**Background**

Small moulding shops with machines of about 50 to 120 tonnes often still lift the sprue and runner out by hand, with the guard open. We want to offer them a compressed-air swing-arm sprue picker from our catalogue, which their own fitter can install. It stands on the fixed platen, takes the runner from the open mould and drops it beside the machine. Price matters a great deal: this is the cheap end of automation, but it must survive daily shift work in warm, oily air. We expect to sell 300 a year.

**Goals**

- Vertical stroke 550 mm, with the gripper reaching at least 250 mm below the platen's top face.
- Payload 2 kg in the gripper.
- Grip sprues of 4 to 18 mm. Pull a sticking one with at least 100 N, over at least 100 mm along the machine's axis. The pick point must be adjustable by at least 100 mm.
- Let go at least 750 mm to one side of the foot's centreline, on whichever side the customer chooses. The runner must fall free.
- With a light runner, spend no more than 2 s in the mould area.

**Constraints**

- Platen pattern: six M10 or 3/8-16 threads in two rows 100 mm apart, at 15, 55 and 95 mm from the platen's edge.
- No more than 1750 mm above the platen, and no more than 40 kg.
- Air at 0.5 MPa, 230 V single phase, Euromap 12 socket on the machine. The mould may close only when the picker is clear.
- If air or power fails, the arm must not drop into the mould.
- For mould changes one person must be able to move it out of the crane's way without unbolting it, and find the working position again.

# The design

**What the arm has to survive**

The static loads are small. What sizes the structure is a long arm stopped quickly, far from its mounting. I estimate 5.3 kg for the moving arm with its 2 kg payload. I allow 600 N when it lands at the bottom and 950 N when it comes home. The arm can stand 401 mm in front of the column's axis, and it also comes home while swung out, so the 950 N may act upwards or sideways at that distance.

**One long arm or a telescope**

A two-stage telescope would stand roughly 275 mm lower, half the stroke. It needs a second rail and a belt. A single arm reaches about 1.3 m above the platen, and its conduit 1.56 m, so it fits under 1750 mm and I take it. The price is a tail that sweeps out over the other side of the machine, 0.8 m from the swing axis without its conduit. A fence must close off that sweep and the drop side, its gate wired into the stop.

The swing axis lies along the machine, 560 mm above the platen. With the arm down, the jaw tips are 863 mm under it, or 303 mm below the platen's top.

The arm is a 30 x 18 mm extrusion in 6063-T6, with a size 15 profile rail on its front and the gripper's tubes inside. A 20 mm cylinder gives 133 N down and 112 N up after seal losses, against 52 N of weight.

**Pulling the sprue**

The carriage slides on two hardened 16 mm rods, moved by a second 20 mm cylinder. This one pulls with 133 N towards the platen and 112 N away from it. Its block clamps anywhere along 233 mm of the rods. The stroke takes 120 mm of that and leaves 113 mm to set the pick point.

The lowered arm is a long lever. 133 N x 857 mm is 114 N m, and the bushes sit 83 mm apart on each of two rods, so each carries 690 N, with some 20 N of weight on top, against a rating of 774 N. That is my thinnest margin, and the weight is a guess. The full pull comes only when a sprue sticks, but the bushes' life under it has to be worked out before release.

**Swinging, and stopping the swing**

With the arm level, run out and loaded, I estimate that its weight pulls back with 28 N m. A 40 mm cylinder gives 534 N, and its crank has a lever of 69 mm there: 37 N m. Just to hold 28 N m, a rack drive with the same piston would need a pinion of 105 mm pitch diameter, wider than the 90 mm bearing head. The cylinder stands behind the column instead.

The crank's slot is an arc about the cylinder's lower pivot. Moving the rod eye along it changes the angle of swing, or the side, and leaves the arm plumb.

At 150 degrees a second the loaded beam carries about 2.7 J (0.5 x 0.78 kg m² x 2.62²). The cylinder's push adds about 5.5 J over the absorber's stroke and the raised arm, which is top-heavy, up to 1 J. That makes some 9 J on a 15 J shock absorber, one at each end of the swing. Set below 60 degrees, the beam no longer reaches the outer one, and the cylinder's own cushion has to do; whether it can take the energy is still to be calculated. To change sides, the fitter turns over the home stop, screws its absorber into the other prong and moves the outer stop and its dog across. The gripper's notch and the wrist's tubes change over too.

The C45 shaft is 35 mm in front. 950 N x 366 mm on 4209 mm³ gives 83 MPa at the front bearing. Where the shaft has tapered to 25 mm, 3.27 kN from the rear bearing x 42 mm on 1534 mm³ gives 90 MPa. The bearings are a 6007 and a 6005, 106 mm apart, and the front one sees 4.2 kN against 16 kN.

**Letting go cleanly**

When the arm swings level, one jaw comes to lie under the runner. So a wrist turns the gripper by 90 degrees and the runner hangs between the jaws. On the valve side it would lie on top, so the pinion has a second notch at 90 degrees. With the gripper clamped in that one and the wrist's tubes swapped, it turns the other way and the runner hangs there too. A rack piston, 16 mm across at its smaller end, turns an 18-tooth pinion: 86 N x 7.2 mm is 0.62 N m. That holds 2 kg only if its centre lies within 31 mm of the wrist's axis.

The gripper closes two toothed jaws by toggle links, with 89 N on a 3 mm sprue and 68 N on one of 20 mm. Smooth jaws would slip under the pull, so the teeth run across the sprue and bite.

**When the air fails**

A latch alone protects the arm only at its top. A check valve alone may leak overnight. I use both: a spring-driven 8 mm pin holds the raised arm, and elsewhere a pilot check valve shuts the air in under the piston. The swing valve closes both its ports without current. The jaws spring open, so a held runner is dropped, inside the fence or into the open mould, which must be cleared before the reset.

Switches for "arm up" and "swung out" work a relay that lies in series with the permit to close the mould. A dump valve cuts the air on any stop. Below 3.8 bar (5 bar x 28 / 37) the loaded arm would push its piston back through the open swing valve. So a pressure switch ahead of the dump valve lies in the stop circuit and trips at 4.2 bar, and the swing valve shuts before the weight wins. The switch doesn't see the manifold fill slowly after a reset, so the controller must keep the swing valve shut until it is full.

**Turning it out of the crane's way**

Between base and column lies a steel disc that turns by 90 degrees on a 30 mm pin. A lever clamps it. The side blow twists it with 950 N x 401 mm, or 381 N m, so an 8 mm locating pin at 70 mm radius takes 5.4 kN, 108 MPa in shear. The six platen bolts see about 1.8 kN each on the loaded row (950 N x 560 mm / 100 mm / 3). A 5 mm phenolic plate under the foot slows the platen's heat.

**Making 300 a year**

- Base in cast iron, column and yoke in A356: sand cast. Patterns are affordable at this number and cores give hollow posts. Faces and bores are milled, and the walls carry 1.5 degrees of draft.
- Arm and beam sides: extruded, then sawn and drilled. Their sections stay constant.
- Carriage, clamps, wrist and gripper bodies: milled from 6061. The crank is cut from 25 mm plate and milled.
- Boxes and brackets: 1.5 and 3 mm sheet, laser cut and bent.
- Pendant shells: moulded in ABS. 300 pairs a year is thin for a mould, but posts, wells and windows come in one shot.

Cylinders, valves, rail, bearings and absorbers are bought.

**Hoses, assembly and service**

One 25 mm conduit runs to the carriage. The other loops over to the arm's top, and its tubes go down inside the profile. Both are long enough for full reach on either side.

Base, disc and column go up first, then bearings, shaft, home stop, swing cylinder and crank. The beam is built on the bench with carriage and arm, and clamped on the shaft as one unit. Valves and control box follow. Lids come off with four screws each, and a button on the check valve lets the lift's trapped air out for service. The swing cylinder and the wrist hold theirs too, behind the swing valve's closed ports. A throttled button on each of the cylinder's two speed controllers lets it out, the wrist's as well, since air passes freely towards the cylinder. The arm must be held meanwhile, or it drops or swings.

**Check against the brief**

- Stroke 550 mm, reach 303 mm below the platen: met.
- Payload 2 kg: met for lift and swing; for the wrist only within 31 mm of its axis. The jaws' hold on it is to be tested. Is 31 mm enough for the buyer, or must the rack piston grow?
- Sprues of 4 to 18 mm: met; the jaws open 25 mm and their vees shut to 2.2 mm.
- Pull of 100 N over 100 mm: the cylinder gives at least 112 N over 120 mm. Whether the teeth hold that is to be tested; if they slip, the grip piston must grow. The lowered arm alone bends by about 8 mm under 133 N, and the rods add to that.
- Pick point: met, 113 mm.
- Release at 750 mm, either side: met, 857 mm at full swing. Free fall is to be tested on both sides; on the valve side it needs the gripper in its second notch.
- Mould time: 1.4 s from stroke and speed (two lifts at 1500 mm/s, two pulls at 400 mm/s, 0.1 s to grip), without valve delays. To be tested. Heavy runners must be moved slower.
- Platen pattern: met, with six 11 mm holes in two rows 100 mm apart, at 15, 55 and 95 mm from the edge.
- Installing by the shop's own fitter: six bolts, one air hose and two plugs, besides the fence; to be tried with one.
- Height: met, 1.56 m.
- Mass: 31 to 35 kg by estimate, to be weighed.
- Daily shifts in warm, oily air: not shown. The shaft's fatigue at its keyways and shoulders and the absorbers' hourly load need sums, and seals, tubes and plastics a long run in such air.
- Power failure and the Euromap 12 interlock: provided for, to be tested on a machine, and overnight with the arm half lowered, then swung and run out. Only shut-in air holds it there, and a leak would let it sink into the mould. If it sinks, the cylinder that gives way needs a rod lock.
- Air failure: provided for. When the pressure switch trips, the swing cylinder still gives 31 N m (37 x 4.2 / 5) against the weight's 28. To be tested with a loss of air alone and the loaded arm swung out, and with a reset from there.
- Guarding: missed. The fence's height and its distance from the arm's sweep have to be worked out, and its gate's switch needs a place in the stop circuit.
- Mould change: one lever and one knob turn the beam off the mould, and the pin finds the working position again. The valve side, with the home stop's absorber, then stands about 81 mm past the platen's edge (156 - 75), and the carriage's conduit further, in the crane's way: missed. The swivel axis must move back at least as far while the arm keeps its place, and a strap hold the conduit. The side blow then puts 6.5 kN on the locating pin (950 N x 482 mm / 70 mm), or 130 MPa; the crane's room is to be tested.
- Price: not costed; castings, machining and bought parts must be priced before release.

**No fence yet, and still in the crane's way**

The model that follows still lacks the fence with its wired gate and the conduit's strap, and its swivel axis hasn't moved back yet. These changes hold up its release; the rack piston does so until the buyer has answered.

design.py (build123d, millimetres) builds the pieces and their assembly, and ends with product, the parts list, where each made piece names the folder of its shop programs. Its other words: bodies: what moves as one, the first standing still; joins: how the copies of a body hold; joints: a tree, each at 0 in the pose drawn; stops: copies that meet at the end of a range; loops: pins that close a linkage; couples: gears, screws, belts and cables; followers: pushed along until they touch; cables: drawn only; order: each copy with the way it comes from, and how far; show: about six seconds of the product at work; stands: false if it is held, hung or bolted down; mounted: what a wall, door or bench holds; part_of: the larger machine; carries: the load of its use; yearly: how many are made in a year; spec: the ratings, loads, sizes and flows of such a product; turn: leaves its place by turning; drives: what moves each axis; tools: tool points with their payload. Part 1 of 5:

FILE: design.py
"""Pneumatic swing-arm sprue picker, 550 mm stroke, for the fixed platen of an injection moulding machine."""

import math
from collections import namedtuple
from functools import cache

from build123d import *


CUT = Mode.SUBTRACT
X, Y, Z = Vector(1, 0, 0), Vector(0, 1, 0), Vector(0, 0, 1)
SIDES = (-1, 1)
PITCH = {3: 0.5, 4: 0.7, 5: 0.8, 6: 1, 8: 1.25, 10: 1.5, 12: 1.75}  # ISO 261 coarse threads
CLEAR = {3: 3.4, 4: 4.5, 5: 5.5, 6: 6.6, 8: 9, 10: 11, 12: 13.5}  # ISO 273 clearance holes
CBORE = {3: 6, 4: 8, 5: 9.5, 6: 10.5, 8: 15, 10: 18}  # counterbores for ISO 4762 heads
G18, G14 = 9.73, 13.16  # major diameters of G1/8 and G1/4
LEAD_IN = 0.5
DRAFT = 1.5
THIN, THICK = 1.5, 3  # the two thicknesses of sheet
BEND_R = 3

# Base and swivel: heights above the platen
PLATEN_Z, SHIELD_T = 17, 5  # the bolts reach this far into the platen
FOOT_X, FOOT_W, FOOT_T = (-75, 120), 125, 18
PLATEN_HOLES = [(FOOT_X[0] + d, s * 50) for d in (15, 55, 95) for s in SIDES]  # platen pattern of small pickers, M10 or 3/8-16
BASE_TOP, BASE_FLANGE_T = 172, 18
POST_FRONT, POST_BACK, POST_HALF, POST_WALL = -52, (92, 40), 38, 8  # the post's back slopes from foot to flange
FOOT_WINDOW_END, FOOT_LEDGE, LEVER_SPOT = 62, POST_HALF + 2, 26
FLANGE_D, DISC_T = 170, 20
PIN_D, PIN_HEAD, PIN_PILOT = 30, (44, 8), 4
LOCK_R, LOCK_SLOT, SHOE, SHOE_GROOVE = 45, 12.2, (22, 32, 12), (25, 12.5)
SWIVEL = 90
INDEX_R, INDEX_PIN = 70, 8  # the pin takes the torque about the swivel; the lever takes up its play
BODY_BOLTS = [(sx * 36, sy * 62) for sx in SIDES for sy in SIDES]

# Body: x and y from the swivel axis, z from the swing axis
SWING_Z = 560  # swing axis over the platen
BODY_BOTTOM = BASE_TOP + DISC_T - SWING_Z
BODY_FLANGE_T, FLANGE_LEDGE, BODY_WALL = 14, 53, 6
COLUMN_HALF, COLUMN_R = 38, 9
COLUMN_FRONT, COLUMN_NECK, COLUMN_BACK, COLUMN_STEP = -56, -42, 55, (-120, -100)
KNOB_NOTCH = (-100, 9 - INDEX_R), (-11, 11)
HEAD_D, HEAD_X, TAIL_D, TAIL_END = 90, (-43, 60), 60, 78
HEAD_ROOM_D, HEAD_ROOM_X = 76, (-24, 49)
PAD_D, PAD_Y = 20, 46
BOX_SCREWS = [(x, z) for x in (-10, 34) for z in (-160, -240)]
VALVE_PLATE_SCREWS = [(x, z) for x in (-18, 30) for z in (-32, -146)]
FILTER_X, FILTER_Y, FILTER_SHELF = -18, 82, -225
FILTER_SCREWS = [(FILTER_X + s * 17, -203) for s in SIDES]
LOOM_WAY, LOOM_WAY_D = (38, -116), 16  # wires cross the column here
PIVOT_Z, PIVOT_BOSS_D, PIVOT_FACE, WASHER_T = -316, 30, 73, 2  # a steel washer bears the pivot screw's shoulder
PLUMB_Z, PLUMB_H, PLUMB_HALF, PLUMB_T = -39, 28, 33, 16  # holds the shock absorber that the crank lies on with the arm plumb; turned over, it serves the other side
PLUMB_SLANT, PLUMB_PRONG, PLUMB_THREAD, PLUMB_FILLET = 45, 22, 14, 8.5  # the stop ends in a fork, with a tapped prong for each side
PLUMB_SCREWS, PLUMB_SCREW_FLOOR = [(s * 24, PLUMB_Z) for s in SIDES], TAIL_END + 7.5

# Swing shaft and bearings
FRONT_BEARING, REAR_BEARING, WRIST_BEARING = (35, 44, 62, 14), (25, 32, 47, 12), (12, 14.9, 21, 5)  # 6007, 6005, 6801: bore, inner ring, outside, width
FRONT_JOURNAL, JOURNAL, SHAFT_FILLET, SHAFT_TAPER = FRONT_BEARING[0], REAR_BEARING[0], 1, (15, 30)
CAP_D, CAP_T, CAP_SPIGOT, CAP_BORE = 88, 5, 1.5, 54
CAP_SCREWS = [(sy * 27, sz * 27) for sy in SIDES for sz in SIDES]
FRONT_BEARING_X = HEAD_X[0] + CAP_SPIGOT
REAR_BEARING_X = TAIL_END - REAR_BEARING[3]
COLLAR_D, SLEEVE_D = 42, 31.5
NUT_X, NUT_T, SHAFT_RELIEF = 84, 7, (80, 83)
CRANK_X, CRANK_T, CRANK_BORE = 96, 20, 22
YOKE_KEY, CRANK_KEY = (10, 8, 25, 5), (6, 6, 14, 3.5)  # DIN 6885: width, height, length, depth in the shaft

# Swing drive: the slot is an arc about the cylinder's pivot, so the arm hangs plumb wherever the rod eye is set
Air = namedtuple("Air", "bore stroke tube cap cap_l body nose nose_l rod shoulder thread thread_l eye")
SWING_CYL = Air(40, 100, 42, 45, 22, 148, 28, 8, 16, 13, 10, 22, (19.6, 12, 13, 32))  # eye: width, hole, radius, reach behind the cap
KICK_CYL = Air(20, 160, 21.3, 27, 16, 220, 22, 20, 8, 24, 8, 20, (16, 8, 11, 11))  # ISO 6432
LIFT_CYL = Air(20, 550, 21.3, 27, 16, 610, 22, 20, 8, 24, 8, 20, None)  # ISO 6432
NOSE_HOLE, NOSE_NUT_T = 22.25, 8
SWING, HOME_GAP = 90, 0.8  # at home the piston stands off its cap, so that the air holds the crank on its stop
SLOT_R, SLOT_W, SLOT_ANGLE, EYE_ANGLE = 242, 10.5, 21, 3.8  # eye as set: swing 90, with the piston just off its front cap; at 15 degrees: under 60; past 0: the other side
CRANK_HUB_D, CRANK_STEM, CRANK_BAR, CRANK_EAR, CRANK_SCREW_Z = 46, 30, 32, (26, 32), 22
CRANK_BAR_X, CRANK_BENDS, CRANK_SLANT = (14, 25), (-30, -44), 30  # the bar stands out past the cylinder; its inner and outer faces slant from these heights on
SWING_CYL_X = PIVOT_FACE + WASHER_T + 10
EYE = Vector(SWING_CYL_X, -SLOT_R * math.sin(math.radians(EYE_ANGLE)), PIVOT_Z + SLOT_R * math.cos(math.radians(EYE_ANGLE)))
EYE_L, EYE_BALL, EYE_W = 43, 19, 14
SLIT = 1.5

# Beam
ROD_D, ROD_Y, ROD_SEAT = 16, 54, (20, 4)  # depth in the yoke and in the end plate
BEAM_IN, BEAM_X, BEAM_H, BEAM_T = 74, (-517, -45), 46, 11
BEAM_CROWN, BEAM_CHANNEL, BEAM_FLOOR = (14, 8.5, 20), (19, 5), 4
BEAM_SCREW_X, BEAM_SCREW_Z = (-509, -87, -55), 16
BEAM_SCREWS = [(x, s * BEAM_SCREW_Z) for x in BEAM_SCREW_X for s in SIDES]
BEAM_HOLES, BEAM_HOLE_D = [(x, -BEAM_SCREW_Z) for x in (-354, -136)], 3  # two small holes in the upper row of screws
YOKE_FRONT, YOKE_BACK, YOKE_HALF, YOKE_WING, YOKE_THREAD = -96, -64, 14, 60, 17
YOKE_HUB_D, YOKE_HUB_X, YOKE_BOSS_D, YOKE_CROWN = 54, (-100, -58), 32, (28, 30)
YOKE_LUG, YOKE_SCREW = (-92, -66, 15, -44), (-79, -33)
END_PLATE_T, NOTCH_W, NOTCH_Z, NOTCH_R, END_PLATE_DROP = 16, 82, -16, 12, -30
ROD_X = (BEAM_X[0] + END_PLATE_T - ROD_SEAT[1], YOKE_FRONT + ROD_SEAT[0])
KICK, REACH = 120, 233
KICK_BLOCK_X, KICK_BLOCK_T, KICK_BLOCK_WAIST, REAR_STOP_X, REAR_STOP_T = -268, 20, 16, -120, 16
BLOCK_HALF, BLOCK_H, BLOCK_SCREW_Y, STRIKER = 72, 14, 67, (18, -45)
KICK_BUFFER_Z, KICK_BUFFER_TIP, NOSE_RECESS = -36, 16, 48

# Outer end of the swing: a dog on the far side member lands on a shock absorber at the column's neck; both change sides with the rod eye
DOG_X, DOG_W, DOG_FACE, DOG_END, DOG_R = BEAM_SCREW_X[2], 14, 97, -36, 12  # the round nose meets the absorber wherever that is screwed to, for swings of 60 to 90
DOG_SCREWS, DOG_SCREW_FLOOR = BEAM_SCREWS[4:], DOG_FACE - 6.5
OUT_Z, OUT_SEAT, OUT_W, OUT_T, OUT_FOOT = -94, 44, 22, 14, -142
OUT_SCREWS, OUT_SCREW_FLOOR = [(DOG_X, z) for z in (-119, -133)], OUT_SEAT + 7.5
OUT_RIB = (-64, -42), (-149, -109)  # across the column's front, with a seat and a ledge for the stop at each end

# Carriage: x from the arm's middle, z from the swing axis
ARM_X = -168
CARRIAGE_X, CARRIAGE_H, CARRIAGE_BAY = (-76, 44), 24, (-42, 72)  # the bay for the floating joint: its floor and its width
BUSH_D, BUSH_L, BUSH_WASHER = 28, 37, (5, 18)
WINDOW_HALF, WINDOW_Y = 20, (-37, 38)
BUFFER_LUG, HANGER_LUG = (16, 24, -47), (40, 64, -47)
TUBE_WAYS, TUBE_WAY_D = [(-33, -19), (-31, 24)], 11
PLATE_HALF, PLATE_T, PLATE_Z, PLATE_HEAD = 19, 10, (-132, 66), (-60, 44)
PLATE_FOOT_Y, PLATE_LEDGE_Z = (-74, -64), (-94, -84)  # the plate steps forward round the wrist, and carries the latch there
PLATE_SCREWS = [(sx * 13, sz * 18) for sx in SIDES for sz in SIDES]
BLOCK_Z, BLOCK_HOLES = (-40, 45), [(sx * 12.5, sz * 10) for sx in SIDES for sz in SIDES]
RAIL_BLOCK_H, RAIL_W, RAIL_H, RAIL_Z, RAIL_PITCH = 16, 15, 10, (-64, 696), 40  # miniature profile rail 15
RAIL_HOLES = list(range(RAIL_Z[0] + RAIL_PITCH // 2, RAIL_Z[1], RAIL_PITCH))
LIFT_BUFFER_Y, LIFT_BUFFER_TOP, LIFT_BUFFER_STROKE = -48, 132, 20
LATCH_Z, LATCH_STROKE, LATCH_L, LATCH_HOLES = -116, 10, 40, [(sx * 10, sz * 10) for sx in SIDES for sz in SIDES]
LIFT, LIFT_Y, LIFT_NOSE_Z = 550, 24, -108
HANGER_HALF, HANGER_T, HANGER_FOOT, UP_BUFFER_Y, UP_BUFFER_THREAD = 18, 25, (9, 12), 53, 24
HANGER_SCREWS = [(s * 13, -37) for s in SIDES]
SENSOR_AT = (-29, 1)  # 1.5 mm from the flag
SENSOR_SCREWS = [(SENSOR_AT[0], SENSOR_AT[1] + s * 5.5) for s in SIDES]
GLAND_AT, GLAND_SHELF, GLAND_STEM = (-17, 70), 163, (-12, 12, 44)
GLAND_SCREWS = [(s * 6.5, 67) for s in SIDES]

# Arm
PLATE_BACK = WINDOW_Y[0] + PLATE_T
ARM_FRONT = PLATE_BACK + RAIL_BLOCK_H
ARM_W, ARM_DEEP, ARM_Z, ARM_WALL, ARM_FRONT_WALL = 30, 18, (-92, 730), 2.8, 5
ARM_PORTS, ARM_PORT_D = [(s * 10.5, ARM_FRONT + 10) for s in SIDES], 3.3  # screw ports
FOOT_SCREWS, FOOT_THREAD, FLAG_Z = [(x, z) for x, _ in ARM_PORTS for z in (-86, -74)], 13, CARRIAGE_H + 25
ARM_CAP_T, ARM_CAP_LIP, ARM_CAP_THREAD = 3, 0.5, 9
HEAD_SCREWS_Z, HEAD_SHELF, HEAD_GLAND = (686, 716), 785, (-6, -13)
STOP_Z, STOP_H, STOP_HALF, STOP_FRONT, STOP_SCREW_Y = LIFT_BUFFER_TOP - LIFT_BUFFER_STROKE + LIFT, 34, 15, -57, -26

# Wrist: the rack's barrel lies fore and aft on the left, its two ports on the right
WRIST, WRIST_Y, WRIST_Z, WRIST_HALF, WRIST_FACE = 90, -26, (-151, -108), 14, (-53.7, 7.5)
BARREL_X, BARREL_END, BARREL_SHOULDER, BARREL_R = -22, 16.5, (-115, -125), 8
MODULE, TEETH, BACKLASH = 0.8, 18, 0.06
PINION_R = MODULE * TEETH / 2
RACK_TRAVEL = math.radians(WRIST) * PINION_R
RACK_BORES, RACK_L, RACK_NOSE, RACK_OFFSET, RACK_FLAT, RACK_Z = (16, 18), 44, (10, 3), 0.8, 17, -134  # rear and front: the rear seal passes the pinion's window untouched
RACK_GROOVE, RACK_STEP, RACK_CONE = (19.5, 2, 2.45), WRIST_Y + 10.5, (17.8, 30)  # a seal's place, width and twice its depth; the cone leads the rear one into its bore
RACK_X, RACK_FLOOR = -PINION_R - RACK_OFFSET, 2 * WRIST_Y - WRIST_FACE[0] + RACK_NOSE[1]
WRIST_SEAT, WRIST_LIP, WRIST_LIP_D = WRIST_BEARING[2] - 0.01, 2, 17
WRIST_CAP_T, WRIST_CAP_TOP, WRIST_CAP_ROOM, WRIST_CAP_FLOOR, WRIST_SEAL = 8, -97, (14, 5.5), 4.8, 21.5
WRIST_CAP_SCREWS = [(-9.5, -119.5), (9, -128), (0.5, -146.5)]
WRIST_SCREWS = [(sx * 8.5, y) for sx in SIDES for y in (-42, 1.5)]
WRIST_PORTS, WRIST_PORT_DEEP, AIR_WAY = [(3.1, RACK_Z + 5.5), (WRIST_FACE[0] - WRIST_CAP_T / 2, RACK_Z - 5)], 4.5, 2.5  # in the housing, in the cap
ARM_FOOT_T, ARM_FOOT_HALF, UPRIGHT_FRONT, UPRIGHT_TOP = 8, 17, -25, RAIL_Z[0] - 1
RAMP_DEEP, RAMP_ANGLE, LATCH_HOLE = 7, 35, 12  # the drop latch's lead-in and hole in the wrist's cap; the hole takes up the tolerance of the lift rod's length
SPOOL_FLANGE, SPOOL_NECK, SPOOL_HOLE, SPOOL_PLAY = (16, 3), 11.5, 13, 0.1  # the lift rod floats in the wrist's lug
WRIST_LUG_TOP = LIFT_NOSE_Z - LIFT_CYL.shoulder - SPOOL_FLANGE[1]
WRIST_LUG_END, WRIST_LUG_Z, SPOOL_SEAT = UP_BUFFER_Y + 8, (WRIST_Z[0], WRIST_LUG_TOP), (20, WRIST_LUG_TOP - 10)

# Gripper: x and y from the wrist's axis
GRIP_W, GRIP_DEEP, GRIP_PISTON = 20, 44, (16, 34)  # the oval piston has the area of a round one of 25
CLAMP_Z, CLAMP_END, CLAMP_HALF, CLAMP_FLANGE, CLAMP_SCREW = (-173, -153), 13, 11, 6, (7, -158.5)
GRIP_CYL_Z, GRIP_HOLES = (-225, CLAMP_Z[0]), [(0, s * 17) for s in SIDES]
FRAME_END, FRAME_ROOF, FORK_W, JAW_W, CHEEK_HALF = -280, 6, 10.2, 10, 28
JAW_PIVOT, JAW_TAIL, JAW_L, JAW_OPEN = (8.5, -272), (15.5, 7.5), 41, 18
LINK_L, LINK_R, LINK_T, LINK_SLOT, CROSS_PIN_Y, LINK_HOLE = 19, 3.1, 4, 4.2, 6.5, 3.03
GRIP_CYL_STROKE, GRIP_AT = 10, 35  # this far under their pivots the jaws open 25 mm, and press with 89 N on a sprue of 3 mm and 68 N on one of 20
VEE_DEEP, VEE_ANGLE, TOOTH_PITCH = 1.2, 22, 2  # the sprue lies in a vee, which shuts to 2.2 mm; the teeth run across the sprue


def toggle(angle):
    """With the jaw open by angle: y and z of its tail pin, and z of the cross head's pin."""
    tail = Vector(0, *JAW_TAIL).rotate(Axis.X, angle) + Vector(0, *JAW_PIVOT)
    return tail.Y, tail.Z, tail.Z + math.sqrt(LINK_L**2 - (tail.Y - CROSS_PIN_Y) ** 2)


TAIL_Y, TAIL_Z, CROSS_Z = toggle(JAW_OPEN)
GRIP_STROKE = CROSS_Z - toggle(0)[2]
CROSS_TOP, CROSS_SLOT, CROSS_SCREW_FLOOR = 8, 3.6, 4

# Control box and valve box
BOX_X, BOX_FRONT, BOX_Z, LID_R, FLANGE_W = (-30, 56), -108, (-280, -36), 5, 16
LID_SCREWS = [(-PAD_Y - 11, z) for z in (-62, -254)]
SWITCH_AT, FUSE_AT, LAMP_AT, BUZZER_AT = (-5, -62), (33, -62), (39, -100), (0, -104)
SOCKET_AT, CORD_GLANDS = (12, -93), [(38, -60), (14, -64)]
SUPPLY_AT, SUPPLY, SUPPLY_HOLES, EARTH_AT = (2.5, -84), (50.8, 76.2, 21), [(sx * 22.2, sz * 34.9) for sx in SIDES for sz in SIDES], (38, -56)  # a 2 x 3 inch supply
LID_EARTH_AT, CLINCH_HOLE, TAG_T, TOOTHED_T = (-88, -48), 4.2, 0.8, 0.5
BOARD_AT, BOARD, BOARD_HOLES, STANDOFF = (13, -193), (74, 122), [(sx * 32.5, sz * 56.5) for sx in SIDES for sz in SIDES], 10
VALVE_X, VALVE_BACK, VALVE_Z, VALVE_FLANGE_Z = (-40, 56), 128, (-162, 33), (-158, -8)
COVER_SCREWS = [(PAD_Y + 13, z) for z in (-62, -148)]
MANIFOLD_AT, MANIFOLD, MANIFOLD_HOLES = (8, -66), (78, 50, 18), [(sx * 28, sy * 21) for sx in SIDES for sy in SIDES]
VALVE_STATIONS, VALVE_HOLES = (-28.5, -9.5, 9.5, 28.5), [(s * 6.5, -s * 15) for s in SIDES]
CONDUIT_D, CONDUIT_GLANDS, THROTTLE_AT, THROTTLE_WAY = 25, [(20, 73), (36, 106)], (-8, 66), (-26, 108)

# Pendant: x to the right, y up, z out of its face, from the seam between its shells
PENDANT_AT, PENDANT_HALF, SHELL = (-275, -92, 410), 18, 2.5
PENDANT_OUTLINE = [(-47, -117, 24), (47, -117, 24), (48, -8, 60), (59, 28, 40), (59, 117, 22), (22, 117, 25), (5, 108, 25), (-59, 96, 26), (-59, 28, 40), (-48, -8, 60)]
SCREEN_Y, SCREEN, SCREEN_HOLES = 53, (87, 49), [(sx * 49.5, 53 + sy * 22) for sx in SIDES for sy in SIDES]
STOP_AT, CORD_D = (33, 96), 7
KEYS = [(x, y) for x in (-22.5, -7.5, 7.5, 22.5) for y in range(-89, 0, 16)]
RESET_KEY = KEYS[-6]  # bottom right
KEY, KEY_H, OVERLAY, OVERLAY_Y, MAT, KEYS_Y = 11, 4.5, (62, 108, 0.5), -45, (62, 98, 4), -49
KEY_WEB, KEY_SWITCH_H = 0.5, 2.5
KEY_BOARD, KEY_BOARD_HOLES = (80, 104), [(sx * 35.5, sy * 32) for sx in SIDES for sy in SIDES]
CASE_SCREWS = [(-26, -107), (26, -107), (-42, 14), (42, 14), (-8, 93)]
HOOK_X, HOOK_Y, HOOK_D, HOOK_R, HOOK_DROP, HOOK_ARM, HOOK_RISE, HOOK_THREAD = -274, 4.2, 4, 6, 7, 6.5, 12, 7
HOOK_TIP, HOOK_TIP_RISE, PENDANT_TILT = 8, 60, 35  # the pendant is tilted to lift it over the hook's tip
CORD_GRIP_Y, CORD_GRIP_GAP, CORD_GRIP_POSTS = -106, 6, 8  # a bar presses the cord on a rib
LUG_Y, LUG_R, LUG_HOLE, LUG_T = 113.6, 7.5, 8, 3
BOARD_T = 1.6


# Features that many pieces share


def frame(origin, way=Z, x=None):
    """A place whose z axis points along way."""
    return Plane(origin=origin, z_dir=way, x_dir=x).location


def point(axis, u, v, w):
    """The point at w along axis; u and v are the other two coordinates, in the order x, y, z."""
    return Vector(w, u, v) if axis == X else Vector(u, w, v) if axis == Y else Vector(u, v, w)


def rounded(corners, axis=Z, level=0):
    """A sketch square to axis through corners (u, v) or (u, v, radius)."""
    spots, runs = [point(axis, *c[:2], level) for c in corners], []
    for k, corner in enumerate(corners):
        here, radius = spots[k], corner[2] if len(corner) > 2 else 0
        back, on = (spots[k - 1] - here).normalized(), (spots[(k + 1) % len(spots)] - here).normalized()
        half = math.radians(back.get_angle(on)) / 2
        reach, middle = radius / math.tan(half), radius / math.sin(half) - radius
        runs.append((here + back * reach, here + (back + on).normalized() * middle, here + on * reach) if radius else (here,))
    arcs = [Edge.make_three_point_arc(*run) for run in runs if len(run) > 1]
    lines = [Edge.make_line(a[-1], b[0]) for a, b in zip(runs, runs[1:] + runs[:1]) if (a[-1] - b[0]).length > 1e-6]
    return Face(Wire(arcs + lines))


def oblong(u, v, radius=0):
    return [(u[0], v[0], radius), (u[1], v[0], radius), (u[1], v[1], radius), (u[0], v[1], radius)]


def about(middle, size):
    return middle - size / 2, middle + size / 2


def mirrored(half):
    """A whole outline from its half at positive u."""
    return half + [(-u, *rest) for u, *rest in half[::-1]]


def inset(corners, by):
    """An anticlockwise outline moved inwards."""
    moved = []
    for k, (u, v, *radius) in enumerate(corners):
        here = Vector(u, v)
        back, on = (here - Vector(*corners[k - 1][:2])).normalized(), (Vector(*corners[(k + 1) % len(corners)][:2]) - here).normalized()
        shift = Z.cross(back + on) * (by / (1 + back.dot(on)))
        moved.append((u + shift.X, v + shift.Y, radius[0] - math.copysign(1, back.cross(on).Z) * by if radius and radius[0] else 0))
    return moved


def strip(points, t, r=BEND_R):
    """The section of a bent sheet whose one face runs through points, with the metal on their left."""
    ways = [(Vector(*b) - Vector(*a)).normalized() for a, b in zip(points, points[1:])]
    near, far = [], []
    for spot, back, on in zip(points, ways[:1] + ways, ways + ways[-1:]):
        turn, other = back.cross(on).Z, Vector(*spot) + Z.cross(back + on) * (t / (1 + back.dot(on)))
        near.append((*spot, r + t * (turn > 0) if turn else 0))
        far.append((other.X, other.Y, r + t * (turn < 0) if turn else 0))
    return near + far[::-1]


def prism(corners, axis, span, mode=Mode.ADD):
    extrude(rounded(corners, axis, span[0]), span[1] - span[0], dir=axis, mode=mode)


def block(x, y, z, mode=Mode.ADD):
    with Locations((sum(x) / 2, sum(y) / 2, sum(z) / 2)):
        Box(abs(x[1] - x[0]), abs(y[1] - y[0]), abs(z[1] - z[0]), mode=mode)


def rounds(d, axis, span, spots=((0, 0),), mode=Mode.ADD):
    with Locations(*[frame(point(axis, *spot, sum(span) / 2), axis) for spot in spots]):
        Cylinder(d / 2, abs(span[1] - span[0]), mode=mode)


def holes(d, axis, span, spots=((0, 0),)):
    rounds(d, axis, span, spots, CUT)


def cones(ds, axis, span, spots=((0, 0),), mode=Mode.ADD):
    """Cones of the diameters ds at the two ends of span."""
    way = axis * math.copysign(1, span[1] - span[0])
    with Locations(*[frame(point(axis, *spot, sum(span) / 2), way) for spot in spots]):
        Cone(ds[0] / 2, ds[1] / 2, abs(span[1] - span[0]), mode=mode)


def seats(d, axis, span, spots=((0, 0),)):
    """Reamed or bored holes, with a lead-in at the first end of span."""
    holes(d, axis, span, spots)
    cones((d + 2 * LEAD_IN, d), axis, (span[0], span[0] + math.copysign(LEAD_IN, span[1] - span[0])), spots, CUT)


def tapped(d, axis, face, depth, spots=((0, 0),)):
    """Blind threads from face, over a tap drill that goes two pitches further; a negative depth runs against axis."""
    holes(d, axis, (face, face + depth), spots)
    holes(round(d - PITCH[d] + 0.01, 1), axis, (face, face + depth + math.copysign(2 * PITCH[d], depth)), spots)


def sunk(d, axis, span, floor, spots=((0, 0),)):
    """Clearance holes through span, counterbored from its first end to floor."""
    holes(CLEAR[d], axis, span, spots)
    holes(CBORE[d], axis, (span[0], floor), spots)


def turned(profile, axis=Z, mode=Mode.ADD):
    """A solid of revolution from (diameter, place along axis) pairs; a third number rounds that corner."""
    outline = [(d / 2, w, *r) if axis == Z else (w, d / 2, *r) for d, w, *r in profile]
    revolve(rounded(outline, Y), Axis((0, 0, 0), axis), mode=mode)


def hexagon(flats, span, mode=Mode.ADD):
    prism([(flats / math.sqrt(3) * math.cos(k * math.pi / 3), flats / math.sqrt(3) * math.sin(k * math.pi / 3)) for k in range(6)], Z, span, mode)


def drafted(corners, axis, half, mode=Mode.ADD):
    """A cast shape on both sides of its parting plane."""
    extrude(rounded(corners, axis), half, both=True, taper=DRAFT, mode=mode)


def rise(run):
    return run * math.tan(math.radians(DRAFT))


def faced_boss(d, span, pull, spots=((0, 0),)):
    """Bosses along x as they are cast: their ends lean from the parting plane, and span is the least they cover."""
    ends = span[0] - rise(d / 2 + 1), span[1] + rise(d / 2 + 1)
    with BuildPart() as boss:
        rounds(d, X, ends, spots)
        drafted(oblong(ends, about(0, 999)), pull, d / 2 + 1, Mode.INTERSECT)
    return boss.part


def arc_slot(centre, radius, angles, width, axis, level):
    """A round-ended band along an arc; the angles count from the first coordinate towards the second."""
    spot = lambda r, a: point(axis, centre[0] + r * math.cos(math.radians(a)), centre[1] + r * math.sin(math.radians(a)), level)
    first, last, r = *angles, width / 2
    tip = lambda a, way: spot(radius, a) + (spot(r, a + way * 90) - spot(0, 0))
    outline = [Edge.make_three_point_arc(*[spot(radius + s * r, a) for a in (first, (first + last) / 2, last)]) for s in SIDES]
    outline += [Edge.make_three_point_arc(spot(radius - r, a), tip(a, way), spot(radius + r, a)) for a, way in ((first, -1), (last, 1))]
    return Face(Wire(outline))


def keyway_floor(key, bore):
    return bore / 2 + key[1] - key[3] + 0.3


def keyway(key, bore, span):
    """The groove in a hub on the x axis."""
    block(span, (0, keyway_floor(key, bore)), about(0, key[0]), CUT)


# Base and swivel


def base_casting(stock=0):
    """The base's outside, parted at y = 0, with stock on the faces that are milled."""
    low, top, under = SHIELD_T - stock, BASE_TOP + stock, BASE_TOP - BASE_FLANGE_T - 2
    foot_top = SHIELD_T + FOOT_T
    with BuildPart() as casting:
        with BuildPart():
            rounds(FLANGE_D, Z, (under - 3, top + 3))
            lean = rise(FLANGE_D / 2)
            prism([(0, under), (90, under + lean), (90, top), (0, top + lean * bool(stock)), (-90, top), (-90, under + lean)], X, (-90, 90), Mode.INTERSECT)
        with BuildPart():
            lean = rise(FOOT_W / 2)
            drafted(oblong(FOOT_X, (low - lean, foot_top + lean + 1.6)), Y, FOOT_W / 2)
            prism(oblong((FOOT_X[0] - 1, FOOT_X[1] + 1), about(0, FOOT_W + 2), 9), Z, (low - lean * bool(stock), foot_top + 9), Mode.INTERSECT)
        with BuildPart() as post:
            drafted([(POST_FRONT, foot_top - 9), (POST_BACK[0], foot_top - 9), (POST_BACK[1], under + 9), (POST_FRONT, under + 9)], Y, POST_HALF)
            fillet([e for e in post.edges() if abs(e.center().Y) > POST_HALF - 0.1 and e.center().X < POST_FRONT + 3], 8)
        roots = [e for e in casting.edges() if POST_FRONT - 1 < e.center().X < POST_BACK[0] and abs(e.center().Y) < POST_HALF + 0.1 and foot_top < e.center().Z < under + 3]
        fillet([e for e in roots if e.bounding_box().size.Z < 3], 3)
    return casting.part


def base_core(prints=0):
    """The room in the base's post, open to the back and through the foot."""
    front, half, roof = POST_FRONT + POST_WALL, POST_HALF - POST_WALL, BASE_TOP - BASE_FLANGE_T - 2
    floor = SHIELD_T + FOOT_T + 5
    with BuildPart() as core:
        prism([(front, -prints), (FOOT_WINDOW_END, -prints), (FOOT_WINDOW_END, floor, 4), (POST_BACK[0] + 4 + prints, floor), (POST_BACK[0] + 4 + prints, roof - 22), (FOOT_WINDOW_END, roof), (front, roof, 5)], Y, (-half, half))
        fillet([e for e in core.edges() if abs(e.center().Y) > half - 0.1 and (e.center().X < front + 6 or e.center().Z > roof - 0.1)], 4)
    return core.part


def make_base():
    under, foot_top = BASE_TOP - BASE_FLANGE_T, SHIELD_T + FOOT_T
    with BuildPart() as base:
        add(base_casting())
        add(base_core(), mode=CUT)
        for s in SIDES:  # milled ledges under the bolts' heads
            block((FOOT_X[0] - 1, FOOT_X[1] + 1), (s * FOOT_LEDGE, s * FOOT_W), (foot_top, foot_top + 5), CUT)
        holes(CLEAR[10], Z, (0, foot_top), PLATEN_HOLES)
        seats(PIN_D, Z, (BASE_TOP, under))
        holes(PIN_HEAD[0] + 2, Z, (under - 4, under))
        holes(CLEAR[12], Z, (under, BASE_TOP), [(LOCK_R, 0)])
        holes(LEVER_SPOT, Z, (under - 4, under), [(LOCK_R, 0)])
        seats(INDEX_PIN + 0.03, Z, (BASE_TOP, BASE_TOP - 10), [(-INDEX_R, 0), (0, -INDEX_R)])
    return base.part


def make_heat_shield():
    with BuildPart() as shield:
        prism(oblong(FOOT_X, about(0, FOOT_W), 8), Z, (0, SHIELD_T))
        holes(CLEAR[10], Z, (0, SHIELD_T), PLATEN_HOLES)
    return shield.part


def make_swivel_disc():
    with BuildPart() as disc:
        rounds(FLANGE_D, Z, (0, DISC_T))
        extrude(arc_slot((0, 0), LOCK_R, (-SWIVEL, 0), LOCK_SLOT, Z, 0), DISC_T, dir=Z, mode=CUT)  # its ends stop the swivel
        extrude(arc_slot((0, 0), LOCK_R, (-SWIVEL - 20, 20), SHOE_GROOVE[0], Z, DISC_T), SHOE_GROOVE[1], dir=-Z, mode=CUT)
        sunk(10, Z, (DISC_T, 0), DISC_T - 10.5)
        seats(PIN_D, Z, (0, PIN_PILOT))
        holes(8, Z, (0, DISC_T), BODY_BOLTS)
        holes(12, Z, (0, DISC_T), [(-INDEX_R, 0)])
    return disc.part


PIN_L = BASE_FLANGE_T + PIN_PILOT + 0.1
PIN_PROFILE = [(PIN_D - 1.25, PIN_L), (PIN_D - 0.05, PIN_L - 0.6), (PIN_D - 0.05, 0), (PIN_HEAD[0], 0), (PIN_HEAD[0], -PIN_HEAD[1])]


def make_swivel_pin():
    with BuildPart() as pin:
        turned([(0, PIN_L), *PIN_PROFILE, (0, -PIN_HEAD[1])])
        holes(10, Z, (-PIN_HEAD[1], PIN_L))
    return pin.part


def make_clamp_shoe():
    with BuildPart() as shoe:
        prism(oblong(about(0, SHOE[0]), about(0, SHOE[1]), 9), Z, (0, SHOE[2]))
        holes(12, Z, (0, SHOE[2]))
    return shoe.part


# Body and swing drive

PADS = {-1: BOX_SCREWS, 1: VALVE_PLATE_SCREWS + FILTER_SCREWS}


def cast_pad(high, stock):
    """A drafted pad with a fillet at its root."""
    root, flare = PAD_D / 2 + 0.5, 2.5
    with BuildPart() as pad:
        revolve(rounded([(0, -5), (root + flare + 0.2, -5), (root + flare, 0), (root, 0.1, flare), (PAD_D / 2 - 0.06 * stock, high + stock), (0, high + stock)], Y), Axis.Z)
    return pad.part


def body_casting(stock=0):
    """The body's outside, parted at y = 0, with stock on the faces that are milled."""
    flange_top = BODY_BOTTOM + BODY_FLANGE_T
    with BuildPart() as casting:
        drafted([(COLUMN_FRONT, flange_top - 6), (COLUMN_BACK, flange_top - 6), (COLUMN_BACK, 0), (COLUMN_NECK, 0), (COLUMN_NECK, COLUMN_STEP[1], 25), (COLUMN_FRONT, COLUMN_STEP[0], 25)], Y, COLUMN_HALF)
        fillet([e for e in casting.edges() if abs(e.center().Y) > COLUMN_HALF - 0.1 and flange_top < e.center().Z < -5], COLUMN_R)
        with BuildPart():
            rounds(FLANGE_D, Z, (BODY_BOTTOM - 9, flange_top + 9))
            lean, low = rise(FLANGE_D / 2), BODY_BOTTOM - stock
            prism([(0, low - lean * bool(stock)), (90, low), (90, flange_top), (0, flange_top + lean), (-90, flange_top), (-90, low)], X, (-90, 90), Mode.INTERSECT)
        fillet([e for e in casting.edges() if 0 < e.center().Z - flange_top < 3 and e.bounding_box().size.Y < 2 * COLUMN_HALF and abs(e.center().X) < 60 and abs(e.center().Y) < 40], 4)
        revolve(rounded([(HEAD_X[0], 0), (HEAD_X[0], HEAD_D / 2), (HEAD_X[1], HEAD_D / 2, 9), (HEAD_X[1] + 0.5, TAIL_D / 2, 4), (TAIL_END, TAIL_D / 2), (TAIL_END, 0)], Y), Axis.X)
        drafted(oblong(*OUT_RIB, 8), Y, PAD_Y + stock)
        fillet(casting.edges(Select.NEW), 3)
        rounds(PIVOT_BOSS_D, X, (COLUMN_BACK - 3, PIVOT_FACE), [(0, PIVOT_Z)])
        drafted(oblong((COLUMN_BACK - 3, TAIL_END + stock + 1), (PLUMB_Z - PLUMB_H / 2, 8 - TAIL_D / 2)), Y, PLUMB_HALF)
        if stock:
            add(faced_boss(HEAD_D, (HEAD_X[0] - stock, 0), Y))
            add(faced_boss(TAIL_D, (0, TAIL_END + stock), Y))
            add(faced_boss(PIVOT_BOSS_D, (COLUMN_BACK, PIVOT_FACE + stock), Y, [(0, PIVOT_Z)]))
        for s, spots in PADS.items():
            with Locations(*[frame(point(Y, *spot, s * COLUMN_HALF), Y * s) for spot in spots]):
                add(cast_pad(PAD_Y - COLUMN_HALF, stock))
    return casting.part


def body_core(prints=0):
    """The room in column and head, with the cored bearing holes."""
    half, low = COLUMN_HALF - BODY_WALL, BODY_BOTTOM - 1 - prints
    front, neck = COLUMN_FRONT + BODY_WALL + 1, COLUMN_NECK + BODY_WALL + 1
    with BuildPart() as core:
        prism([(front, low), (HEAD_ROOM_X[1] - 1, low), (HEAD_ROOM_X[1] - 1, -12), (HEAD_ROOM_X[0] + 1, -12), (HEAD_ROOM_X[0] + 1, -46, 5), (neck, -54, 12), (neck, COLUMN_STEP[1] - 2, 30), (front, COLUMN_STEP[0] - 2, 18)], Y, (-half, half))
        fillet([e for e in core.edges() if abs(e.center().Y) > half - 0.1 and low + 1 < e.center().Z < -14], 4)
        ends = HEAD_X[0] - 1 - prints, TAIL_END + 1 + prints
        revolve(rounded([(ends[0], 0), (ends[0], 19.5), (HEAD_ROOM_X[0], 19.5), (HEAD_ROOM_X[0], HEAD_ROOM_D / 2, 5), (HEAD_ROOM_X[1], HEAD_ROOM_D / 2, 5), (HEAD_ROOM_X[1], 19.5), (ends[1], 19.5), (ends[1], 0)], Y), Axis.X)
    return core.part


def make_body():
    flange_top = BODY_BOTTOM + BODY_FLANGE_T
    with BuildPart() as body:
        add(body_casting())
        add(body_core(), mode=CUT)
        block((TAIL_END, TAIL_END + 2), about(0, 2 * COLUMN_HALF), (PLUMB_Z - PLUMB_H, 0), CUT)
        tapped(8, X, TAIL_END, -20, PLUMB_SCREWS)
        holes(REAR_BEARING[2], X, (HEAD_X[0], TAIL_END))  # both seats are bored from the front
        seats(FRONT_BEARING[2], X, (HEAD_X[0], FRONT_BEARING_X + FRONT_BEARING[3]))
        tapped(5, X, HEAD_X[0], 10, CAP_SCREWS)
        tapped(10, X, PIVOT_FACE, -18, [(0, PIVOT_Z)])
        for s, spots in PADS.items():
            holes(5, Y, (s * PAD_Y, s * (COLUMN_HALF - BODY_WALL - 6)), spots)
            block(OUT_RIB[0], (s * OUT_SEAT, s * PAD_Y), (OUT_FOOT, OUT_RIB[1][1]), CUT)
            tapped(6, Y, s * OUT_SEAT, -s * 15, OUT_SCREWS)
        holes(LOOM_WAY_D, Y, (-PAD_Y, PAD_Y), [LOOM_WAY])
        holes(CLEAR[8], Z, (BODY_BOTTOM, flange_top), BODY_BOLTS)
        for s in SIDES:  # milled ledges under the bolts' heads
            block(about(0, FLANGE_D), (s * FLANGE_LEDGE, s * FLANGE_D), (flange_top - 1, flange_top + 4), CUT)
        prism(oblong(*KNOB_NOTCH, 8.5), Z, (BODY_BOTTOM, flange_top + 8), CUT)  # room for the locating knob
    return body.part


CAP_PROFILE = [(FRONT_BEARING[2] - 0.8, CAP_SPIGOT), (FRONT_BEARING[2] - 0.1, CAP_SPIGOT - 0.35), (FRONT_BEARING[2] - 0.1, 0), (CAP_D, 0), (CAP_D, -CAP_T)]


def make_bearing_cap():
    with BuildPart() as cap:
        turned([(CAP_BORE, CAP_SPIGOT), *CAP_PROFILE, (CAP_BORE, -CAP_T)])
        holes(CLEAR[5], Z, (-CAP_T, 0), CAP_SCREWS)
    return cap.part


SHAFT_END = CRANK_X + CRANK_T
SHAFT_REAR = [(CRANK_BORE - 2, SHAFT_END), (CRANK_BORE - 0.02, SHAFT_END - 1), (CRANK_BORE - 0.02, CRANK_X), (JOURNAL - 2, CRANK_X), (JOURNAL, CRANK_X - 1),
              (JOURNAL, SHAFT_TAPER[1]), (FRONT_JOURNAL, SHAFT_TAPER[0]), (FRONT_JOURNAL, FRONT_BEARING_X, SHAFT_FILLET), (COLLAR_D, FRONT_BEARING_X)]
SHAFT_FRONT = [(FRONT_JOURNAL - 2, YOKE_HUB_X[0]), (FRONT_JOURNAL - 0.02, YOKE_HUB_X[0] + 1), (FRONT_JOURNAL - 0.02, YOKE_HUB_X[1], SHAFT_FILLET), (COLLAR_D, YOKE_HUB_X[1])]
KEY_SEATS = [(YOKE_KEY, FRONT_JOURNAL, sum(YOKE_HUB_X) / 2), (CRANK_KEY, CRANK_BORE, CRANK_X + CRANK_T / 2)]
SHAFT_RELIEF_D = 22.6


def make_swing_shaft():
    with BuildPart() as shaft:
        turned([(0, SHAFT_END), *SHAFT_REAR, *SHAFT_FRONT[::-1], (0, YOKE_HUB_X[0])], X)
        turned([(SHAFT_RELIEF_D, SHAFT_RELIEF[0]), (COLLAR_D, SHAFT_RELIEF[0]), (COLLAR_D, SHAFT_RELIEF[1]), (SHAFT_RELIEF_D, SHAFT_RELIEF[1])], X, CUT)
        for (width, _, length, depth), d, x in KEY_SEATS:
            prism(oblong(about(x, length), about(0, width), width / 2), Y, (d / 2 - depth, d), CUT)
    return shaft.part


SLEEVE_BORE, SLEEVE_L, SPACER_L = JOURNAL + 1, REAR_BEARING_X - FRONT_BEARING_X - FRONT_BEARING[3], NUT_X - TAIL_END
SLEEVE_STEP = REAR_BEARING_X - SHAFT_TAPER[1]  # from the rear end, as all its lengths
SLEEVE_OUTSIDE = [(SLEEVE_D, 0), (SLEEVE_D, SLEEVE_STEP - 10), (COLLAR_D, SLEEVE_STEP - 2), (COLLAR_D, SLEEVE_L)]
SLEEVE_INSIDE = [(FRONT_JOURNAL + 0.2, SLEEVE_L), (FRONT_JOURNAL + 0.2, SLEEVE_STEP + 4), (SLEEVE_BORE, SLEEVE_STEP - 3), (SLEEVE_BORE, 0)]


def tube(outside, inside, length):
    with BuildPart() as ring:
        rounds(outside, Z, (0, length))
        holes(inside, Z, (0, length))
    return ring.part


def make_bearing_sleeve():
    with BuildPart() as sleeve:
        turned(SLEEVE_OUTSIDE + SLEEVE_INSIDE)
    return sleeve.part


def make_nut_spacer():
    return tube(SLEEVE_D, SLEEVE_BORE, SPACER_L)


SLOT_ENDS = 90 - SLOT_ANGLE, 90 + SLOT_ANGLE
CRANK_SLOPE = math.tan(math.radians(CRANK_SLANT))
CRANK_SLANTS = [[(x, z), (bar, z - (bar - x) / CRANK_SLOPE)] for x, bar, z in zip((0, CRANK_T), CRANK_BAR_X, CRANK_BENDS)]  # inner and outer, from hub to bar


def crank_blank():
    span = (0, CRANK_BAR_X[1])
    with BuildPart() as crank:
        extrude(arc_slot((0, PIVOT_Z), SLOT_R, SLOT_ENDS, CRANK_BAR, X, 0), span[1], dir=X)
        prism(mirrored([(CRANK_STEM / 2, PIVOT_Z + SLOT_R), (CRANK_STEM / 2, -24, 12), (CRANK_HUB_D / 2, -10, 12), (CRANK_HUB_D / 2, 13, 8), (CRANK_EAR[0] / 2, 13, 2), (CRANK_EAR[0] / 2, CRANK_EAR[1], 4)]), X, span)
        fillet([e for e in crank.edges().filter_by(Axis.X) if abs(abs(e.center().Y) - CRANK_STEM / 2) < 0.1 and e.center().Z < -45], 12)
    return crank.part


def make_crank():
    span, (inner, outer) = (0, CRANK_T), CRANK_SLANTS
    with BuildPart() as crank:
        add(crank_blank())
        prism([*inner, (CRANK_BAR_X[0], PIVOT_Z), (0, PIVOT_Z)], Y, about(0, SLOT_R), CUT)
        prism([*outer, (CRANK_BAR_X[1], CRANK_EAR[1]), (CRANK_T, CRANK_EAR[1])], Y, about(0, SLOT_R), CUT)
        extrude(arc_slot((0, PIVOT_Z), SLOT_R, SLOT_ENDS, SLOT_W, X, 0), CRANK_BAR_X[1], dir=X, mode=CUT)
        seats(CRANK_BORE, X, span)
        keyway(CRANK_KEY, CRANK_BORE, span)
        block(span, about(0, SLIT), (0, CRANK_EAR[1]), CUT)
        holes(CLEAR[6], Y, (-CRANK_EAR[0], 0), [(CRANK_T / 2, CRANK_SCREW_Z)])
        holes(6, Y, (0, CRANK_EAR[0]), [(CRANK_T / 2, CRANK_SCREW_Z)])
    return crank.part


EYE_SPACER = (20, SLOT_W, CRANK_X + CRANK_BAR_X[0] - EYE.X - EYE_W / 2)


def make_eye_spacer():
    return tube(*EYE_SPACER)


PLUMB_WAYS = [Y.rotate(Axis.X, s * PLUMB_SLANT) for s in SIDES]  # the second is the way that the end of the crank's bar comes home
BAR_END = Vector(CRANK_X + sum(CRANK_BAR_X) / 2, 0, PIVOT_Z) + (Z * SLOT_R).rotate(Axis.X, -SLOT_ANGLE)
PLUMB_FORK = BAR_END + PLUMB_WAYS[1] * ((PLUMB_Z - BAR_END.Z) / PLUMB_WAYS[1].Z)  # the axes of both prongs cross here
PLUMB_HOLES = [frame(PLUMB_FORK - way * (PLUMB_PRONG / 2 + PLUMB_THREAD), way, X) for way in PLUMB_WAYS]

def make_plumb_stop():
    arm, half, out = (TAIL_END, TAIL_END + PLUMB_T), PLUMB_PRONG / 2, PLUMB_PRONG / 2 + PLUMB_THREAD
    fork = [(-out, out, 4), (-out, -half, 2), (-half, -half, 2), (-half, half, PLUMB_FILLET), (half, half, 2), (half, out, 2)]
    with BuildPart() as stop:
        extrude(Pos(0, PLUMB_FORK.Y, PLUMB_Z) * Rot(PLUMB_SLANT, 0, 0) * rounded(fork, X, TAIL_END), BAR_END.X + half - TAIL_END, dir=X)
        block(arm, (PLUMB_SCREWS[0][0], PLUMB_HOLES[1].position.Y), about(PLUMB_Z, PLUMB_H))
        rounds(PLUMB_H, X, arm, PLUMB_SCREWS[:1])
        fillet([e for e in stop.edges().filter_by(Axis.X) if e.center().Y > PLUMB_HALF and e.center().X < arm[1]], PLUMB_FILLET)
        sunk(8, X, arm[::-1], PLUMB_SCREW_FLOOR, PLUMB_SCREWS)
        with Locations(*[at * Pos(0, 0, out / 2) for at in PLUMB_HOLES]):
            Cylinder(14 / 2, out, mode=CUT)
    return stop.part


OUT_Y = (-OUT_SEAT - OUT_T, -OUT_SEAT)


def make_out_stop():
    with BuildPart() as stop:
        prism(oblong(about(DOG_X, OUT_W), (OUT_FOOT, OUT_Z + OUT_W / 2), 4), Y, OUT_Y)
        holes(14, Y, OUT_Y, [(DOG_X, OUT_Z)])
        sunk(6, Y, OUT_Y, -OUT_SCREW_FLOOR, OUT_SCREWS)
    return stop.part


def make_swing_dog():
    rim, crown, top = BEAM_IN + BEAM_CROWN[1], BEAM_IN + BEAM_T, BEAM_H / 2
    saddle = [(rim, top, 1), (crown, BEAM_CROWN[0], BEAM_CROWN[2]), (crown, -BEAM_CROWN[0], BEAM_CROWN[2]), (rim, -top, 2)]  # it sits astride the side member's crown
    with BuildPart() as dog:
        prism([*saddle, (rim, DOG_END, DOG_R), (DOG_FACE, DOG_END, 1), (DOG_FACE, top, 1)], X, about(DOG_X, DOG_W))
        sunk(6, Y, (DOG_FACE, rim), DOG_SCREW_FLOOR, DOG_SCREWS)
    return dog.part


# Beam

RODS, ROD_FIT = [(s * ROD_Y, 0) for s in SIDES], ROD_D + 0.03


def yoke_casting(stock=0):
    """The yoke's outside, parted at z = 0, with stock on the faces that are milled."""
    front, side = YOKE_FRONT + 2, BEAM_IN + stock + 0.7
    with BuildPart() as casting:
        drafted(oblong((front + 1, YOKE_BACK), about(0, 2 * YOKE_WING + 8)), Z, YOKE_HALF)
        for s in SIDES:
            drafted([(front, s * YOKE_WING, 3), (BEAM_X[1], s * YOKE_WING, 3), (BEAM_X[1], s * side), (front, s * side)][::s], Z, BEAM_H / 2)
        fillet([e for e in casting.edges() if abs(abs(e.center().Z) - YOKE_HALF) < 0.1 and abs(e.center().Y) < 1], 4)
        rounds(YOKE_HUB_D, X, YOKE_HUB_X)
        fillet([e for e in casting.edges() if abs(math.hypot(e.center().Y, e.center().Z) - YOKE_HUB_D / 2) < 0.1 and front < e.center().X < YOKE_BACK + 1 and abs(e.center().Y) > 15], 3)
        rounds(YOKE_BOSS_D, X, (YOKE_FRONT, YOKE_BACK - 9), RODS)
        cones((YOKE_CROWN[0] + 1.5, YOKE_CROWN[0]), Z, (8, YOKE_CROWN[1]), [(YOKE_SCREW[0], 0)])
        lug = oblong(YOKE_LUG[:2], about(0, 2 * (YOKE_LUG[2] + 1)), 3)
        extrude(rounded(lug[::-1], Z, -8), -8 - YOKE_LUG[3], dir=-Z, taper=DRAFT)
        if stock:
            add(faced_boss(YOKE_HUB_D, (YOKE_HUB_X[0] - stock, YOKE_HUB_X[1] + stock), Z))
            add(faced_boss(YOKE_BOSS_D, (YOKE_FRONT - stock, YOKE_FRONT + 5), Z, RODS))
        else:
            for s in SIDES:
                block((YOKE_HUB_X[0], BEAM_X[1] + 1), (s * BEAM_IN, s * (BEAM_IN + 5)), about(0, BEAM_H + 2), CUT)
    return casting.part


def make_yoke():
    with BuildPart() as yoke:
        add(yoke_casting())
        holes(FRONT_JOURNAL, X, YOKE_HUB_X)
        cones((FRONT_JOURNAL + 2 * SHAFT_FILLET, FRONT_JOURNAL), X, (YOKE_HUB_X[1], YOKE_HUB_X[1] - SHAFT_FILLET), mode=CUT)
        keyway(YOKE_KEY, FRONT_JOURNAL, YOKE_HUB_X)
        block(YOKE_HUB_X, about(0, SLIT), (YOKE_LUG[3], 0), CUT)
        holes(CLEAR[8], Y, (-30, 0), [YOKE_SCREW])
        holes(CBORE[8], Y, (-30, -YOKE_LUG[2] + 1), [YOKE_SCREW])
        holes(8, Y, (0, 30), [YOKE_SCREW])
        seats(ROD_D, X, (YOKE_FRONT, ROD_X[1]), RODS)
        sunk(6, X, (BEAM_X[1], ROD_X[1]), YOKE_BACK - 2, RODS)
        for s in SIDES:
            tapped(6, Y, s * BEAM_IN, -s * YOKE_THREAD, BEAM_SCREWS[2:])
            floor = BEAM_IN - YOKE_THREAD - 2 * PITCH[6]
            cones((4.9, 0.2), Y, (s * floor, s * (floor - 1.44)), BEAM_SCREWS[2:], CUT)
    return yoke.part


def beam_section():
    """Outline across y and z, with the inner face at y = 0."""
    half = [(BEAM_CHANNEL[1], BEAM_CHANNEL[0] / 2, 1.5), (0, BEAM_CHANNEL[0] / 2, 0.5), (0, BEAM_H / 2, 0.5), (BEAM_CROWN[1], BEAM_H / 2, 2), (BEAM_T, BEAM_CROWN[0], BEAM_CROWN[2])]
    return half + [(y, -z, r) for y, z, r in half[::-1]]


def make_side_member():
    with BuildPart() as member:
        prism(beam_section(), X, BEAM_X)
        sunk(6, Y, (BEAM_T, 0), BEAM_FLOOR, BEAM_SCREWS)
        holes(BEAM_HOLE_D, Y, (BEAM_T, 0), BEAM_HOLES)
        tapped(4, Z, BEAM_H / 2, -HOOK_THREAD - 1.5, [(HOOK_X, HOOK_Y)])  # takes the pendant's hook
    return member.part


ROD_L, ROD_THREAD = ROD_X[1] - ROD_X[0], 15


def make_guide_rod():
    with BuildPart() as rod:
        rounds(ROD_D, Z, (0, ROD_L))
        chamfer(rod.edges().filter_by(GeomType.CIRCLE), 1)
        tapped(6, Z, 0, ROD_THREAD)
        tapped(6, Z, ROD_L, -ROD_THREAD)
    return rod.part


def make_end_plate():
    half = [(32, END_PLATE_DROP, 10), (50, -BEAM_H / 2, 10), (BEAM_IN, -BEAM_H / 2, 1), (BEAM_IN, BEAM_H / 2, 1), (NOTCH_W / 2, BEAM_H / 2, 6), (NOTCH_W / 2, NOTCH_Z, NOTCH_R)]
    with BuildPart() as plate:
        prism(mirrored(half), X, (0, END_PLATE_T))  # the kick cylinder slides out through the notch, with the folds of its tubes
        seats(ROD_D, X, (END_PLATE_T, END_PLATE_T - ROD_SEAT[1]), RODS)
        sunk(6, X, (0, END_PLATE_T), 6.5, RODS)
        for s in SIDES:
            tapped(6, Y, s * BEAM_IN, -s * 14, [(BEAM_SCREW_X[0] - BEAM_X[0], sz * BEAM_SCREW_Z) for sz in SIDES])
    return plate.part


def rod_clamp(t, waist):
    """A bar across both guide rods, slit at its ends, with a striker for the kick's shock absorber."""
    top = mirrored([(BLOCK_HALF, BLOCK_H, 1), (36, BLOCK_H, 12), (24, waist, 12)])
    left, right = about(-ROD_Y, STRIKER[0])
    under = [(-BLOCK_HALF, -BLOCK_H, 1), (left, -BLOCK_H, 6), (left, STRIKER[1], 4), (right, STRIKER[1], 4), (right, -waist, 6), (24, -waist, 12), (36, -BLOCK_H, 12), (BLOCK_HALF, -BLOCK_H, 1)]
    screws = [(t / 2, s * BLOCK_SCREW_Y) for s in SIDES]
    prism(top + under, X, (0, t))
    seats(ROD_FIT, X, (t, 0), RODS)
    for s in SIDES:
        block((0, t), (s * ROD_Y, s * BLOCK_HALF), about(0, SLIT), CUT)
    holes(CLEAR[5], Z, (0, BLOCK_H), screws)
    holes(5, Z, (-BLOCK_H - 3, 0), screws)


def make_kick_block():
    with BuildPart() as bar:
        rod_clamp(KICK_BLOCK_T, KICK_BLOCK_WAIST)
        holes(NOSE_HOLE, X, (0, KICK_BLOCK_T))
        block((KICK_BLOCK_T - NOSE_NUT_T, KICK_BLOCK_T), about(0, NOSE_RECESS), about(0, NOSE_RECESS), CUT)  # room for the nose nut and its spanner
    return bar.part


def make_rear_stop():
    with BuildPart() as bar:
        rod_clamp(REAR_STOP_T, 9)
    return bar.part


# Carriage

BUSH_WASHERS = [(s * (ROD_Y - BUSH_WASHER[0]), BUSH_WASHER[1]) for s in SIDES]
BUSH_SPACER = (BUSH_D - 0.2, 22, CARRIAGE_X[1] - CARRIAGE_X[0] - 2 * BUSH_L)  # two bushes on each rod, one at each end of the carriage
PLATE_SCREW_FLOOR, HANGER_SCREW_FLOOR = 9 - BLOCK_HALF, BLOCK_HALF - 4
